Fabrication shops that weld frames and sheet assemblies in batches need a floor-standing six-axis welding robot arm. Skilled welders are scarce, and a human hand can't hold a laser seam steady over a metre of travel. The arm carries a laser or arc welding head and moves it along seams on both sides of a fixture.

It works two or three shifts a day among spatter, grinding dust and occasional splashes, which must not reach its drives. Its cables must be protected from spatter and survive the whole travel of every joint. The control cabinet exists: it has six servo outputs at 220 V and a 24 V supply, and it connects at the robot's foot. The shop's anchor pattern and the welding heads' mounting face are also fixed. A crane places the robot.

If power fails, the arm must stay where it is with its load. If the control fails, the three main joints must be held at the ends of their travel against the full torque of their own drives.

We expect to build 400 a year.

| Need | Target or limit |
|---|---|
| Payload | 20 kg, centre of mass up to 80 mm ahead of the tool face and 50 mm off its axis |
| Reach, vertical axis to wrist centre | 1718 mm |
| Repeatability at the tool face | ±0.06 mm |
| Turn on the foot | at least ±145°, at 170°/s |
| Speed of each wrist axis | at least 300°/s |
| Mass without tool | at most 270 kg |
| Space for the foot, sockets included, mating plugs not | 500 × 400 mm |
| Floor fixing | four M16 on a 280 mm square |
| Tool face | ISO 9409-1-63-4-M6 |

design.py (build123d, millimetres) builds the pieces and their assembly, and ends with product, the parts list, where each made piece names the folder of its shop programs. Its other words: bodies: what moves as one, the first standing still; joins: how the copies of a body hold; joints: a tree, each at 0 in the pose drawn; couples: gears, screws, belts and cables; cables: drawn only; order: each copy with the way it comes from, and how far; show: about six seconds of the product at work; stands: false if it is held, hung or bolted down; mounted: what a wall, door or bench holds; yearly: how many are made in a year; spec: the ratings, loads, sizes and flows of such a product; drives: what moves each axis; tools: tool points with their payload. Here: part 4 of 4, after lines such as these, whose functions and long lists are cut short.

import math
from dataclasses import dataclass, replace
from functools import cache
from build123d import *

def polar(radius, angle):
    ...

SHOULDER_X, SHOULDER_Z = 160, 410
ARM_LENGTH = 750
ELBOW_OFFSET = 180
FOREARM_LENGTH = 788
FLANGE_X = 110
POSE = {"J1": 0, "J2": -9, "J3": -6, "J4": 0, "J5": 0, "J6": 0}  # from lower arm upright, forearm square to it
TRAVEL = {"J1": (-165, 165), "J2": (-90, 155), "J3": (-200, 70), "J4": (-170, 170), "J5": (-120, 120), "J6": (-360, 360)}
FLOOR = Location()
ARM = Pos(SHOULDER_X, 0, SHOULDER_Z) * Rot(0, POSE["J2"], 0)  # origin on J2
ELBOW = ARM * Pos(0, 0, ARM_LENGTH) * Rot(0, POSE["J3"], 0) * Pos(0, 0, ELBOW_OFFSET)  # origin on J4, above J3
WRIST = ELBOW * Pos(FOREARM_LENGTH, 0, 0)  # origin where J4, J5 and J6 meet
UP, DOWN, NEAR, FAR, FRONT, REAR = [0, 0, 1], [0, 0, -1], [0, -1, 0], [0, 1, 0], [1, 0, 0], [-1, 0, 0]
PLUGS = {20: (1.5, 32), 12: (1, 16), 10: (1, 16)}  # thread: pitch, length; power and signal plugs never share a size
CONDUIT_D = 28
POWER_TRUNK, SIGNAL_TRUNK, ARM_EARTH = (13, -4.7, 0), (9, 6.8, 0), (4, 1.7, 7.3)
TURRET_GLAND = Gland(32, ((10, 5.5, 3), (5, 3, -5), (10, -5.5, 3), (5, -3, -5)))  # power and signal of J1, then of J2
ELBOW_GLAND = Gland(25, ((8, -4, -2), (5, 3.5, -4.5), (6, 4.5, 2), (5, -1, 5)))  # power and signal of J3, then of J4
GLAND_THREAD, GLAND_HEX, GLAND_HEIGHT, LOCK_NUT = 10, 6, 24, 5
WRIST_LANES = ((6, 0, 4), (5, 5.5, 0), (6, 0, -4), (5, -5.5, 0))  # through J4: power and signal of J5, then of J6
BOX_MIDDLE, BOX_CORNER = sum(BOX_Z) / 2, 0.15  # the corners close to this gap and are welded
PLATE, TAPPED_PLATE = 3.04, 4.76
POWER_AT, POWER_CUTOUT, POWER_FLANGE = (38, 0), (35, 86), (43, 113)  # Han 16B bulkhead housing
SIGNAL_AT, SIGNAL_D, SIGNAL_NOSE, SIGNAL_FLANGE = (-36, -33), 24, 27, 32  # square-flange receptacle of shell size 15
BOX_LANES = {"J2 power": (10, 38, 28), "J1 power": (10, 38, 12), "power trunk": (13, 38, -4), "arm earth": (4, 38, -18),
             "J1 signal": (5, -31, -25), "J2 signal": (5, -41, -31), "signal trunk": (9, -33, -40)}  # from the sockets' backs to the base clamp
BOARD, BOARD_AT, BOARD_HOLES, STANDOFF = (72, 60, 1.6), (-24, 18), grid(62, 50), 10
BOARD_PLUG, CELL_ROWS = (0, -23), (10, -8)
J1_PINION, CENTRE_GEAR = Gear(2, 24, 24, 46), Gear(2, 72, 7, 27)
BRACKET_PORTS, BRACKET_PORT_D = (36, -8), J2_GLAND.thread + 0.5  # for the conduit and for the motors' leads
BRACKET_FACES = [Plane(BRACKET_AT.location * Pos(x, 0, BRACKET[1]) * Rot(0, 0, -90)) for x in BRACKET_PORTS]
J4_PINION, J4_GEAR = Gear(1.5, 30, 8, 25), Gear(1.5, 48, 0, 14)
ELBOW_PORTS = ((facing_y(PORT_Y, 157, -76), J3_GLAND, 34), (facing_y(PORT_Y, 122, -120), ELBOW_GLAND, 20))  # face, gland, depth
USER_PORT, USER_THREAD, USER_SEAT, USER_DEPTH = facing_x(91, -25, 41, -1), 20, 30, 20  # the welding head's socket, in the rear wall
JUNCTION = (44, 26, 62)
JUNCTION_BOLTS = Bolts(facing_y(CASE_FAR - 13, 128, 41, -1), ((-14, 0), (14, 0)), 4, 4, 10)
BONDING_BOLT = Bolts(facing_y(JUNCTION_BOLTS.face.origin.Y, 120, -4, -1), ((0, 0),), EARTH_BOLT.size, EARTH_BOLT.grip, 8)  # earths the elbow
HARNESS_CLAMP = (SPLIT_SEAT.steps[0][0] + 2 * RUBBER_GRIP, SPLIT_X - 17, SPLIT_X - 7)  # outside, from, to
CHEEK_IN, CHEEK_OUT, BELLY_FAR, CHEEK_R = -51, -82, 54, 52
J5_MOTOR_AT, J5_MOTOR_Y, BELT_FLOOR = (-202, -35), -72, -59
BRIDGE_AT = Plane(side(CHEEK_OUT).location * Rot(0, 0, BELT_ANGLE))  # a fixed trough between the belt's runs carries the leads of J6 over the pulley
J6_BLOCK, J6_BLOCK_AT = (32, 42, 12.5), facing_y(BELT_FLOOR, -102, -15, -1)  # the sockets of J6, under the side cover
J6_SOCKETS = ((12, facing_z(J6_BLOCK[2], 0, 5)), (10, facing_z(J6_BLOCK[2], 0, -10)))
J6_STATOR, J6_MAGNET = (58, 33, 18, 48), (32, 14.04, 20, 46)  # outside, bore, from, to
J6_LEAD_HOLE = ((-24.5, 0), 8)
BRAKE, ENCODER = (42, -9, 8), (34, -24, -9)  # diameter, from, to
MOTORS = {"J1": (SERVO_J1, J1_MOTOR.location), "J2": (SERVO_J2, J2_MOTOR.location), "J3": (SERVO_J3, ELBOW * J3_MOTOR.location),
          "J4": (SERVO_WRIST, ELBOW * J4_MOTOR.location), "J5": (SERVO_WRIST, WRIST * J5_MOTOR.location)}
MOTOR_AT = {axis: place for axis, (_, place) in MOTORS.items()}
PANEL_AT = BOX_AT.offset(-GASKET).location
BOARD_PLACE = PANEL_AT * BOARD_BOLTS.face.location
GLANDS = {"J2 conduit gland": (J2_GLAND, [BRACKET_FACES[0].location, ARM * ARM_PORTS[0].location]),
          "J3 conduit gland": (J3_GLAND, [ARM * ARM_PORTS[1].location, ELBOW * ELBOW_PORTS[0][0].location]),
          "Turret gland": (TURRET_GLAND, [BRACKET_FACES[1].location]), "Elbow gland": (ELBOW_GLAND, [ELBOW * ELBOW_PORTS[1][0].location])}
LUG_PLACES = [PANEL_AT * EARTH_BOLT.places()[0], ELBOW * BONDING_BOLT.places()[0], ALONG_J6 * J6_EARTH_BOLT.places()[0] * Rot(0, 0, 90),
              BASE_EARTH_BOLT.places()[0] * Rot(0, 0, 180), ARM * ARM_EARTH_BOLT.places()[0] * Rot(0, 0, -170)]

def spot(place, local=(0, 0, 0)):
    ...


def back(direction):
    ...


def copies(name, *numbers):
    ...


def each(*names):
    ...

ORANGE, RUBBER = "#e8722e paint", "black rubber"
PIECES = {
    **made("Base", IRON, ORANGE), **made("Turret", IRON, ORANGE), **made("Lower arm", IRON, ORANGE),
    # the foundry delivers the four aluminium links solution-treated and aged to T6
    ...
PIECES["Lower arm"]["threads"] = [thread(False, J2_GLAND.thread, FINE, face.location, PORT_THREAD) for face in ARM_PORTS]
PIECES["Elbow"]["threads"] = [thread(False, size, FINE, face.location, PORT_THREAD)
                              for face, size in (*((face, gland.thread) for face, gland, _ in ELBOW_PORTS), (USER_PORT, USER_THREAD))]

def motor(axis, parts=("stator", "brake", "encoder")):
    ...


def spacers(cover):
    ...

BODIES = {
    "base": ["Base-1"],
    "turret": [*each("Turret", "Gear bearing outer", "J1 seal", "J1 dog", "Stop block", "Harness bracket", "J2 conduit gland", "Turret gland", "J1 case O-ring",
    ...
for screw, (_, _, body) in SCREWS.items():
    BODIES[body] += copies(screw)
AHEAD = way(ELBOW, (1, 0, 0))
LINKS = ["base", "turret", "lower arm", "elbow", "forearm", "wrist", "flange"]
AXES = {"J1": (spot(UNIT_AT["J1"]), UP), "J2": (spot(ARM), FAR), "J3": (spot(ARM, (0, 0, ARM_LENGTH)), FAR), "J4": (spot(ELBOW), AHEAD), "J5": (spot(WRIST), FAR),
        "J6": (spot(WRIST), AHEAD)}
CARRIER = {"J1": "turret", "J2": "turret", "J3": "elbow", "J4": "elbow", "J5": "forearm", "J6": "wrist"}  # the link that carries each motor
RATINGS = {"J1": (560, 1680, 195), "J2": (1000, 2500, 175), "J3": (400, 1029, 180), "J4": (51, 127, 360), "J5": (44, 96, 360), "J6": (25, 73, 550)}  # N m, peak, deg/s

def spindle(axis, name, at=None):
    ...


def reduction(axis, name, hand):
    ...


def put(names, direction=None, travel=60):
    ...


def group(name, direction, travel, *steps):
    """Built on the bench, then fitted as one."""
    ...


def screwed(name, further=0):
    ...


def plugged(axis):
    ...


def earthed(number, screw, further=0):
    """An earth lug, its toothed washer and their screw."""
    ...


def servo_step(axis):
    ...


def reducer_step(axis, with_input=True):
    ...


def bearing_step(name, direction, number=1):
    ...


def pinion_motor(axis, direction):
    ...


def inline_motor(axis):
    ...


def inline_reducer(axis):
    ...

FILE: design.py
# The cables are drawn in before the glands, clamps, caps and covers close, and the plugs of J5 go on at the window, on the leads' loops
# The faces under the wrist lid and the connector box, and between forearm tube and head, wrist body and J6 housing get a bead of liquid sealant, which is not drawn
ORDER = [
    put("Base"), put("Cable tube O-ring", DOWN, 10), put("Cable tube", DOWN, 200), screwed("Cable tube screw"), screwed("J1 drain plug"),
    put("Stop pin", REAR, 30), put("Stop sleeve", REAR, 25),
    *group("turret", UP, 180, put("Turret"), put("J1 seal", DOWN, 90),
           *group("J1 reducer", DOWN, 90, reducer_step("J1"), put("J1 case O-ring", UP), put("Centre gear", UP), screwed("Centre gear screw"), bearing_step("Gear bearing", UP)),
           screwed("J1 case screw"), put("J1 output O-ring", DOWN, 10), put(copies("Stop dowel", 1, 2), DOWN, 20), put("J1 dog", DOWN), screwed("Dog screw")),
    screwed("J1 output screw"), *pinion_motor("J1", UP), screwed("J1 grease plug"),
    *group("harness bracket", UP, 60, put("Harness bracket"), put(each("J2 conduit gland", "Turret gland"), UP, 20), put(copies("Gland nut", 1, 2), DOWN, 15)),
    screwed("Bracket screw"), *inline_reducer("J2"), put(copies("Stop dowel", 3, 4), NEAR, 20),
    *group("J2 stop", NEAR, 50, put("Stop block"), put("Buffer", REAR, 20), put(["Buffer-2"], FRONT, 20)), screwed("Stop block screw"),
    *group("lower arm", NEAR, 60, put("Lower arm"), put(["J2 conduit gland-2", "J3 conduit gland-1"], FAR, 20), put(["Stop pin-2"], FAR, 30), put(["Stop sleeve-2"], FAR, 25),
           *earthed(5, "Arm earth screw", 70)),
    screwed("J2 output screw"), *inline_motor("J2"),
    *group("elbow", FAR, 60, put("Elbow"), *inline_reducer("J3"), put("J4 rear seal", AHEAD, 120),
           *group("J4 reducer", AHEAD, 100, reducer_step("J4"), put("J4 case O-ring", back(AHEAD)), put("J4 gear", back(AHEAD)), screwed("J4 gear screw")),
           screwed("J4 case screw"), put("J4 output O-ring", AHEAD, 40),
           *group("J4 sleeve", AHEAD, 120, put("J4 sleeve"), put("J4 guard tube", AHEAD, 120)), screwed("J4 output screw"),
           put("J4 seal", AHEAD, 20), *pinion_motor("J4", back(AHEAD)), screwed("J4 grease plug"), screwed("J4 vent plug"), put("User socket", back(AHEAD), 20),
           put("Junction", NEAR, 90), screwed("Junction screw"), *earthed(2, "Bonding screw", 70), put(["J3 conduit gland-2", "Elbow gland-1"], FAR, 20)),
    screwed("J3 output screw"), *inline_motor("J3"),
    put(["Dowel-1"], AHEAD, 15), put("Forearm tube", AHEAD, 20), screwed("Root screw"), put("Harness clamp", AHEAD, 20),
    put(["Dowel-2"], AHEAD, 15), put("Forearm head", AHEAD, 20), screwed("Head screw", 90),
    screwed("Access plug"), put("J6 socket block", NEAR, 30), screwed("J6 block screw", 10),
    put("J5 case O-ring", FAR, 30), {**reducer_step("J5"), "from": FAR, "travel": 60}, screwed("J5 case screw"), put("J5 output O-ring", FAR, 10),
    put("J5 guard tube", FAR, 60), put("Wrist body", FAR, 20), screwed("J5 output screw"),
    put("Wrist pulley", NEAR, 20), screwed("First wrist pulley screw"), screwed("Second wrist pulley screw"),
    *group("J5 drive", NEAR, 150, put("Motor pulley"), put("Belt", FAR, 30),
           *group("J5 motor", FAR, 40, servo_step("J5"), put("Motor plate", NEAR), screwed("J5 motor screw"), plugged("J5")), screwed("Motor pulley screw")),
    screwed("Motor plate screw"), put("Cable bridge", NEAR, 30), screwed("Bridge screw"),
    *group("J6 motor", AHEAD, 90, put("J6 housing"), put("J6 motor stator", AHEAD, 90),
           *group("J6 rotor", AHEAD, 120, put("J6 shaft"), put("J6 motor rotor", AHEAD), bearing_step("Shaft bearing", AHEAD, 2)),
           *group("J6 shield", AHEAD, 50, put("J6 shield"), put("J6 rear seal", AHEAD, 15)),
           bearing_step("Shaft bearing", back(AHEAD)), *earthed(3, "J6 earth screw", 20),
           put(each("J6 brake", "J6 brake disc"), back(AHEAD), 40), screwed("Brake screw"), put(each("J6 encoder", "J6 encoder disc"), back(AHEAD), 20), screwed("Encoder screw")),
    *group("J6 reducer", AHEAD, 40, reducer_step("J6"), put("J6 case O-ring", back(AHEAD), 10)),
    screwed("J6 case screw"), put("J6 end washer", AHEAD, 30), screwed("J6 input screw", 10),
    put("J6 seal", AHEAD, 20), put("J6 output O-ring", AHEAD, 20), put("Tool flange", AHEAD, 20), screwed("J6 output screw"), screwed("J6 grease plug"), screwed("J6 vent plug"),
    *(plugged(axis) for axis in ("J1", "J2", "J3", "J4", "J6")),
    put("Base clamp", REAR, 20), *earthed(4, "Base earth screw"),
    *group("connector box", REAR, 20, put("Connector box"), put(copies("Clinch nut", 1, 2, 3, 4), FRONT, 10)), screwed("Box screw"),
    put("Plate gasket", REAR, 20), put(copies("Plate spacer", 1, 2, 3, 4), REAR, 20),
    *group("connector plate", REAR, 50, put("Connector plate"), put(copies("Standoff", 1, 2, 3, 4), REAR, 15), put("Battery board", FRONT, 20), screwed("Board screw"),
           put(each("Power seal", "Signal seal"), REAR, 10),
           put("Power socket", REAR, 30), screwed("Power socket screw"), put("Signal socket", REAR, 30), screwed("Signal socket screw"), *earthed(1, "Earth screw")),
    screwed("Plate screw"),
    put("Hub cap", NEAR, 90), screwed("Hub cap screw"), put("Cable hood", NEAR, 90), screwed("Hood screw"), put("Top cap", NEAR, 90), screwed("Top cap screw"),
    put("Elbow gasket", NEAR, 20), put(spacers("Elbow"), NEAR, 20), put("Elbow cover", NEAR, 40), screwed("Elbow cover screw"),
    put("Side gasket", NEAR, 30), put(spacers("Side"), NEAR, 30), put("Side cover", NEAR, 30), screwed("Side cover screw"), put("Wrist lid", FAR, 10), screwed("Lid screw"),
]

def aimed(tip, lean=0, roll=0):
    """The joint angles that hold the flange at this point, face down, leaning by this much toward -y."""
    nozzle = Vector(0, -math.sin(math.radians(lean)), -math.cos(math.radians(lean)))
    centre = Vector(*tip) - nozzle * FLANGE_X
    j1 = math.degrees(math.atan2(centre.Y, centre.X))
    out, up = math.hypot(centre.X, centre.Y) - SHOULDER_X, centre.Z - SHOULDER_Z
    reach, forearm = math.hypot(out, up), math.hypot(FOREARM_LENGTH, ELBOW_OFFSET)
    corner = lambda a, b, c: math.degrees(math.acos((a * a + b * b - c * c) / (2 * a * b)))
    j2 = math.degrees(math.atan2(out, up)) - corner(ARM_LENGTH, reach, forearm)
    j3 = 90 - corner(ARM_LENGTH, forearm, reach) + math.degrees(math.atan2(ELBOW_OFFSET, FOREARM_LENGTH))
    x, y, z = nozzle.rotate(Axis.Z, -j1).rotate(Axis.Y, -j2 - j3)
    angles = j1, j2, j3, math.degrees(math.atan2(y, -z)), math.degrees(math.acos(x)), roll
    return {axis: round(angle - POSE[axis], 1) for axis, angle in zip(POSE, angles)}


SEAM_X, SEAM_Z, SEAM_HALF, TORCH_LEAN = 1000, 620, 500, 25
SHOW = [{"move": aimed((SEAM_X, -SEAM_HALF, SEAM_Z + 200), TORCH_LEAN, -180), "seconds": 1.4},
        {"move": aimed((SEAM_X, -SEAM_HALF, SEAM_Z), TORCH_LEAN, -180), "seconds": 0.5},
        *({"move": aimed((SEAM_X, SEAM_HALF * k / 4, SEAM_Z), -TORCH_LEAN * k / 4, 46 * k), "seconds": 0.4, "steady": True} for k in range(-3, 5)),
        {"move": aimed((SEAM_X, SEAM_HALF, SEAM_Z + 200), -TORCH_LEAN, 184), "seconds": 0.5},
        {"move": dict.fromkeys(POSE, 0), "seconds": 1.4}]


def cable(d, *legs, radius=0, finish=RUBBER):
    """Straight runs whose corners are rounded by up to six diameters, or up to this radius; each leg is a body, its frame and its corners."""
    bodies, points = zip(*((body, (frame * Pos(*p)).position) for body, frame, corners in legs for p in corners))
    runs = [q - p for p, q in zip(points, points[1:])]
    ways = [run.normalized() for run in runs]
    slopes = [0, *(math.tan(math.radians(a.get_angle(b)) / 2) for a, b in zip(ways, ways[1:])), 0]
    room = [0.97 * run.length / max(a + b, 0.01) for run, a, b in zip(runs, slopes, slopes[1:])]
    through = [(bodies[0], points[0], ways[0])]
    for k in range(1, len(runs)):
        leg = slopes[k] * min(room[k - 1], room[k], radius or 6 * d)
        through += [(bodies[k], points[k] - ways[k - 1] * leg, ways[k - 1])] * (leg > 0.1) + [(bodies[k], points[k] + ways[k] * leg, ways[k])]
    through.append((bodies[-1], points[-1], ways[-1]))
    return {"d": d, "finish": finish, "through": [[body, [round(c, 2) for c in p], [round(c, 4) for c in along]] for body, p, along in through]}


def along_lane(body, place, lane, *heights):
    return body, place, [(*lane[1:], height) for height in heights]


def into_plug(axis, k, run):
    """The last straight of a lead to a motor's power plug (0) or signal plug (1)."""
    servo, place = MOTORS[axis]
    tip = PLUGS[servo.sockets[k][0]][1]
    return CARRIER[axis], place * servo.mouths[k].location, [(0, 0, tip + run), (0, 0, tip)]


def round_the_base(name, port, lane, *heights):
    """From its socket through the base clamp, in a loop round the drum that takes up the turn of J1, and up the tube through a gland of the harness bracket."""
    _, y, v = BOX_LANES[name]
    z, hand, gland = BOX_MIDDLE + v, math.copysign(1, y), BRACKET_FACES[port]
    tube = gland.shift_origin(gland.from_local_coords((0, TUBE_LANES[port] - BRACKET_PORTS[port])))
    foot, entry = (tube.from_local_coords((lane[1] - hand * out, lane[2])) for out in (0, LOOP_R))
    start = spot(PANEL_AT, (y, v, POWER_PINS if hand > 0 else SIGNAL_PINS))
    loop = [start, (LOOP_X, y, z), *((*polar(LOOP_R, angle), z) for angle in LOOP_ANGLES[hand]), (entry.X, entry.Y, z), (foot.X, foot.Y, z)]
    offset = [along_lane("turret", tube.location, lane, -85), along_lane("turret", gland.location, lane, -28)] * (port == 0)
    return ("base", FLOOR, loop), *offset, along_lane("turret", gland.location, lane, -GLAND_THREAD, GLAND_HEIGHT, *heights)


def conduit(ends, corners):
    """A corrugated conduit, slack enough for its joint's whole range; its ends are each a body and the place of its gland."""
    (first, start), (last, end) = ends
    return cable(CONDUIT_D, (first, start, [(0, 0, GLAND_HEIGHT)]), *corners, (last, end, [(0, 0, GLAND_HEIGHT)]), radius=CONDUIT_BEND)


def trunk(name, lane, depth, turn, corner, end):
    """From the base through both conduits and the hollow arm to the junction; it is drawn on the conduits' centre line"""
    lower, upper, elbow = J2_ENDS[1][1], *(place for _, place in J3_ENDS)
    return cable(lane[0], *round_the_base(name, 0, lane), *J2_LOOP, along_lane("lower arm", lower, lane, GLAND_HEIGHT, -GLAND_THREAD, -depth),
                 along_lane("lower arm", upper, lane, -depth, -GLAND_THREAD, GLAND_HEIGHT), *J3_LOOP, along_lane("elbow", elbow, lane, GLAND_HEIGHT, -GLAND_THREAD, -turn),
                 ("elbow", ELBOW, [(*end, corner), (*end, JUNCTION_LOW)]), radius=CONDUIT_BEND)


def turret_lead(axis, k, rise, corners, run):
    lane = TURRET_GLAND.lanes[2 * (axis == "J2") + k]
    return cable(lane[0], *round_the_base(f"{axis} {('power', 'signal')[k]}", 1, lane, GLAND_HEIGHT + rise), ("turret", FLOOR, corners), into_plug(axis, k, run))


def elbow_lead(axis, k, start, corner, turn, rise, run):
    lane = ELBOW_GLAND.lanes[2 * (axis == "J4") + k]
    return cable(lane[0], ("elbow", ELBOW, [(*start, JUNCTION_LOW), (*start, corner)]),
                 along_lane("elbow", ELBOW * ELBOW_PORTS[1][0].location, lane, -turn, -GLAND_THREAD, GLAND_HEIGHT, GLAND_HEIGHT + rise), into_plug(axis, k, run))


def through_j4(k, x, turn, corners, *legs):
    """From the junction through the J4 guard tube and the harness clamp into the forearm head."""
    d, y, z = WRIST_LANES[k]
    return cable(d, ("elbow", ELBOW, [(x, y, JUNCTION_LOW), (x, y, z)]), ("forearm", ELBOW, [(HARNESS_CLAMP[2], y, z)]), ("forearm", WRIST, [(turn, y, z), *corners]), *legs)


def through_j5(d, k, shift, lane, corners, *legs, finish=RUBBER):
    """From a plug of J6 over the bridge and through the J5 guard tube: a bundle of loose, greased FEP cores, which bears the twist as no sheathed cable would."""
    size, mouth = J6_SOCKETS[k]
    plug = WRIST * J6_BLOCK_AT.location * mouth.location
    return cable(d, ("forearm", plug, [(0, shift, PLUGS[size][1]), (0, shift, OVER_PULLEY - CHEEK_OUT + BELT_FLOOR - J6_BLOCK[2])]),
                 ("forearm", WRIST * BRIDGE_AT.location, [(-2.5, lane, OVER_PULLEY)]), ("wrist", WRIST, corners), *legs, radius=3 * d + 0.1, finish=finish)


def into_lug(body, number, run):
    return body, LUG_PLACES[number - 1], [(0, 15 + run, 2.5), (0, 15, 2.5)]


# Cable ways
GREEN = "green plastic"
POWER_PINS, SIGNAL_PINS = 18 - TAPPED_PLATE, 14 - TAPPED_PLATE
LOOP_X, LOOP_R, LOOP_ANGLES = -108, 122, {1: (120, 65, 10), -1: (-120, -60, 0, 55)}  # power goes round by +y, signal by -y
TUBE_LANES = (9, BRACKET_PORTS[1])  # where the trunks and the motors' leads stand in the J1 tube, along the bracket
CONDUIT_BEND = 90
J2_ENDS = list(zip(("turret", "lower arm"), GLANDS["J2 conduit gland"][1]))
J3_ENDS = list(zip(("lower arm", "elbow"), GLANDS["J3 conduit gland"][1]))
J2_LOOP = [("turret", J2_ENDS[0][1], [(0, 0, GLAND_HEIGHT + 94)]), ("turret", FLOOR, [(-30, -93, 697), (-107, 150, 669)]), ("lower arm", FLOOR, [(-30, 138, 509)]),
           ("lower arm", J2_ENDS[1][1], [(0, 0, GLAND_HEIGHT + 45)])]
J3_LOOP = [("lower arm", J3_ENDS[0][1], [(0, 0, GLAND_HEIGHT + 63)]), ("lower arm", ARM, [(-234, 51, 522)]), ("elbow", ELBOW, [(-118, 147, -52)]),
           ("elbow", J3_ENDS[1][1], [(0, 0, GLAND_HEIGHT + 94)])]
JUNCTION_LOW = JUNCTION_BOLTS.face.origin.Z - JUNCTION[1] / 2
J6_BLOCK_REAR = J6_BLOCK_AT.origin.X - J6_BLOCK[0] / 2
OVER_PULLEY, LEAD_Y = 20, J6_LEAD_HOLE[0][0]
# Supply: six servo drives in the cabinet, 3 x 220 V from a 310 V link; each motor's brake has its own 24 V output. The stop buttons and the gate
# open two contactors there, which cut the drives and drop all brakes. Its breaker guards the mains, each drive limits its current, and fuses guard the 24 V.
#   rail     source            peak    reaches                        by
#   J1       drive 1           23 A    J1 motor, brake 24 V 0.9 A     power socket, 10 mm cable (4 x 2.5 + 2 x 0.75 mm2)
#   J2       drive 2           30 A    J2 motor, brake 24 V 0.9 A     power socket, 10 mm cable (4 x 2.5 + 2 x 0.75 mm2)
#   J3       drive 3           15 A    J3 motor, brake 24 V 0.7 A     power socket, 13 mm trunk, junction, 8 mm cable (4 x 1.5 + 2 x 0.5 mm2)
#   J4, J5   drives 4 and 5    8 A     motors, brakes 24 V 0.3 A      13 mm trunk, junction, 6 mm cables (6 x 0.5 mm2)
#   J6       drive 6           5 A     stator; brake 24 V 0.25 A      13 mm trunk, junction, 6 mm cable, socket block, 4 mm and 2.5 mm bundles
#   5 V      drives' encoder inputs, 0.15 A each: six encoders        signal socket; 5 mm cables to J1 and J2; 9 mm trunk and junction to J3 - J6
#            each encoder reads its motor's thermal protector         inside the motor; on J6 by a 1.5 mm lead
#   3.6 V    battery board, 1 mA: the encoders' turn counters         3 mm lead to the signal socket, then with the encoder cores
#   24 V     cabinet I/O, 2 A: user socket for the welding head       9 mm trunk, junction, 6 mm cable
#   earth    power socket to the lugs on plate, base and lower arm    4 mm wires; a core of each motor cable; from the junction, wires to the lugs on elbow and J6 housing
CABLES = [
    conduit(J2_ENDS, J2_LOOP),
    conduit(J3_ENDS, J3_LOOP),
    trunk("power trunk", POWER_TRUNK, 51, 46, -16, (128, -7)),
    trunk("signal trunk", SIGNAL_TRUNK, 39, 41, -54, (141, -15)),
    turret_lead("J1", 0, 31, [(-51, -116, 494)], 20),
    turret_lead("J1", 1, 37, [(-23, 22, 460)], 20),
    turret_lead("J2", 0, 25, [(90, 9, 511), (29, 128, 448)], 23),
    turret_lead("J2", 1, 37, [(64, 57, 465), (90, 147, 411)], 21),
    elbow_lead("J3", 0, (145, -35), -68, 63, 26, 20),
    elbow_lead("J3", 1, (147, -20), -53, 35, 28, 20),
    elbow_lead("J4", 0, (141, -23), -72, 57, 47, 22),
    elbow_lead("J4", 1, (146, -26), -85, 60, 46, 18),
    # the leads of J5 lie in loops of 200 mm, so that the motor comes out of its window with them
    through_j4(0, 142, -223, [(-242, -60, 31), (-174, -34, 39)], into_plug("J5", 0, 38)),
    through_j4(1, 138, -217, [(-234, 75, 28), (-207, -5, 51)], into_plug("J5", 1, 41)),
    through_j4(2, 134, -262, [(-235, -20, -2), (-179, -62.5, 0), (J6_BLOCK_REAR, -62.5, 0)]),
    through_j4(3, 138, -261, [(-215, -68.5, 0), (J6_BLOCK_REAR, -68.5, 0)]),
    through_j5(4, 0, -2.5, 0, [(-5, LEAD_Y, 0), (J6_STATOR[2], LEAD_Y, 0)]),
    through_j5(4, 1, 0, 4.2, [(2.5, LEAD_Y, -4.2), (ENCODER[1] + 9, LEAD_Y, -4.2)]),
    through_j5(2.5, 0, 0.9, -3.4, [(2, -BRAKE[0] / 2, 3.6)]),
    through_j5(2.5, 0, 3.5, -6, [(-1, -29, 6.2)], into_lug("wrist", 3, 10), finish=GREEN),
    cable(1.5, ("wrist", WRIST, [(J6_STATOR[2], LEAD_Y + 1, -2.8), (6, LEAD_Y + 1, -2.8), (-4, LEAD_Y + 2, -8.5), (ENCODER[1] + 9, LEAD_Y + 4, -6)])),
    cable(6, ("elbow", ELBOW * USER_PORT.location, [(0, 0, USER_PORT.origin.X + JUNCTION[0] / 2 - JUNCTION_BOLTS.face.origin.X), (0, 0, -9)])),
    cable(3, ("base", BOARD_PLACE, [(*BOARD_PLUG, BOARD[2]), (*BOARD_PLUG, 26)]),
          ("base", PANEL_AT, [(SIGNAL_AT[0] + 9, SIGNAL_AT[1], 31), (SIGNAL_AT[0] + 9, SIGNAL_AT[1], SIGNAL_PINS)])),
    cable(4, ("base", PANEL_AT, [(POWER_AT[0] - 11, 22, POWER_PINS), (POWER_AT[0] - 11, 22, 36), (4, -15, 36)]), into_lug("base", 1, 14), finish=GREEN),
    cable(4, ("base", PANEL_AT, [(POWER_AT[0] + 11, 38, POWER_PINS), (POWER_AT[0] + 11, 38, 34)]), into_lug("base", 4, 27), finish=GREEN),
    cable(4, *round_the_base("arm earth", 0, ARM_EARTH), *J2_LOOP, along_lane("lower arm", J2_ENDS[1][1], ARM_EARTH, GLAND_HEIGHT, -GLAND_THREAD, -20),
          ("lower arm", ARM, [(-37, -162, 98)]), into_lug("lower arm", 5, 11), radius=CONDUIT_BEND, finish=GREEN),
    cable(4, into_lug("elbow", 2, JUNCTION_LOW - BONDING_BOLT.face.origin.Z - 15), finish=GREEN),
]

product = {
    "name": "SR20-1700 six-axis welding robot",
    "yearly": 400,
    "pieces": PIECES,
    "bodies": BODIES,
    "joins": [*([f"{a}-1", f"{b}-1", "press"] for a, b in (
        ("J1 seal", "Turret"), ("J4 seal", "Elbow"), ("J4 rear seal", "Elbow"), ("J6 seal", "J6 housing"), ("J6 rear seal", "J6 shield"), ("Gear bearing inner", "Centre gear"),
        ("Shaft bearing outer", "J6 housing"), ("Shaft bearing inner", "J6 shaft"), ("Harness clamp", "Forearm tube"), ("Base clamp", "Base"), ("Stop sleeve", "Stop pin"),
        ("Dowel", "J4 sleeve"))),
        ["Shaft bearing inner-2", "J6 shaft-1", "press"], ["Dowel-2", "Forearm tube-1", "press"], ["Stop sleeve-2", "Stop pin-2", "press"],
        *([dowel, "Turret-1", "press"] for dowel in copies("Stop dowel", 1, 2, 3, 4)),
        # nuts and standoffs are clinched: the sheet flows into their groove
        *([nut, "Connector box-1", "press"] for nut in copies("Clinch nut", 1, 2, 3, 4)),
        *([standoff, "Connector plate-1", "press"] for standoff in copies("Standoff", 1, 2, 3, 4)),
        # retaining compound
        ["Stop pin-1", "Base-1", "glue"], ["Stop pin-2", "Lower arm-1", "glue"], ["J4 guard tube-1", "J4 sleeve-1", "glue"],
        ["J6 motor stator-1", "J6 housing-1", "glue"], ["J6 motor rotor-1", "J6 shaft-1", "glue"], ["J6 encoder disc-1", "J6 shaft-1", "glue"]],
    "joints": [*({"name": axis, "type": "hinge", "on": on, "moves": moves, "at": at, "axis": along, "range": [end - POSE[axis] for end in TRAVEL[axis]]}
                 for (axis, (at, along)), on, moves in zip(AXES.items(), LINKS, LINKS[1:])),
               *(spindle(axis, "input") for axis in ("J1", "J4", "J5")),
               *(spindle(axis, "rotor", spot(place)) for axis, place in MOTOR_AT.items()), spindle("J6", "rotor")],
    "couples": [reduction("J1", "input", -1), reduction("J2", "rotor", 1), reduction("J3", "rotor", -1), reduction("J4", "input", -1), reduction("J5", "input", -1),
                reduction("J6", "rotor", -1),
                {"follows": "J1 rotor", "drive": "J1 input", "ratio": -CENTRE_GEAR.teeth / J1_PINION.teeth, "between": each("J1 pinion", "Centre gear")},
                {"follows": "J4 rotor", "drive": "J4 input", "ratio": -J4_GEAR.teeth / J4_PINION.teeth, "between": each("J4 pinion", "J4 gear")},
                {"follows": "J5 rotor", "drive": "J5 input", "between": each("Motor pulley", "Wrist pulley"), "belt": "Belt-1"}],
    "drives": [{"joint": axis, "by": motor(axis, ("stator", "rotor")), "rated": rated, "peak": peak, "speed": speed, "brake": True}
               for axis, (rated, peak, speed) in RATINGS.items()],
    "tools": [{"on": "Tool flange-1", "at": spot(WRIST, (FLANGE_X, 0, 0)), "payload_kg": 20}],
    "cables": CABLES,
    "order": ORDER,
    "show": SHOW,
    "stands": False,
    "mounted": ["Base-1"],
    "spec": {"grams": 240000, "volts": 220, "mates": [["Tool flange-1", "PCD 63"], ["Base-1", "holes 280"]]},
}
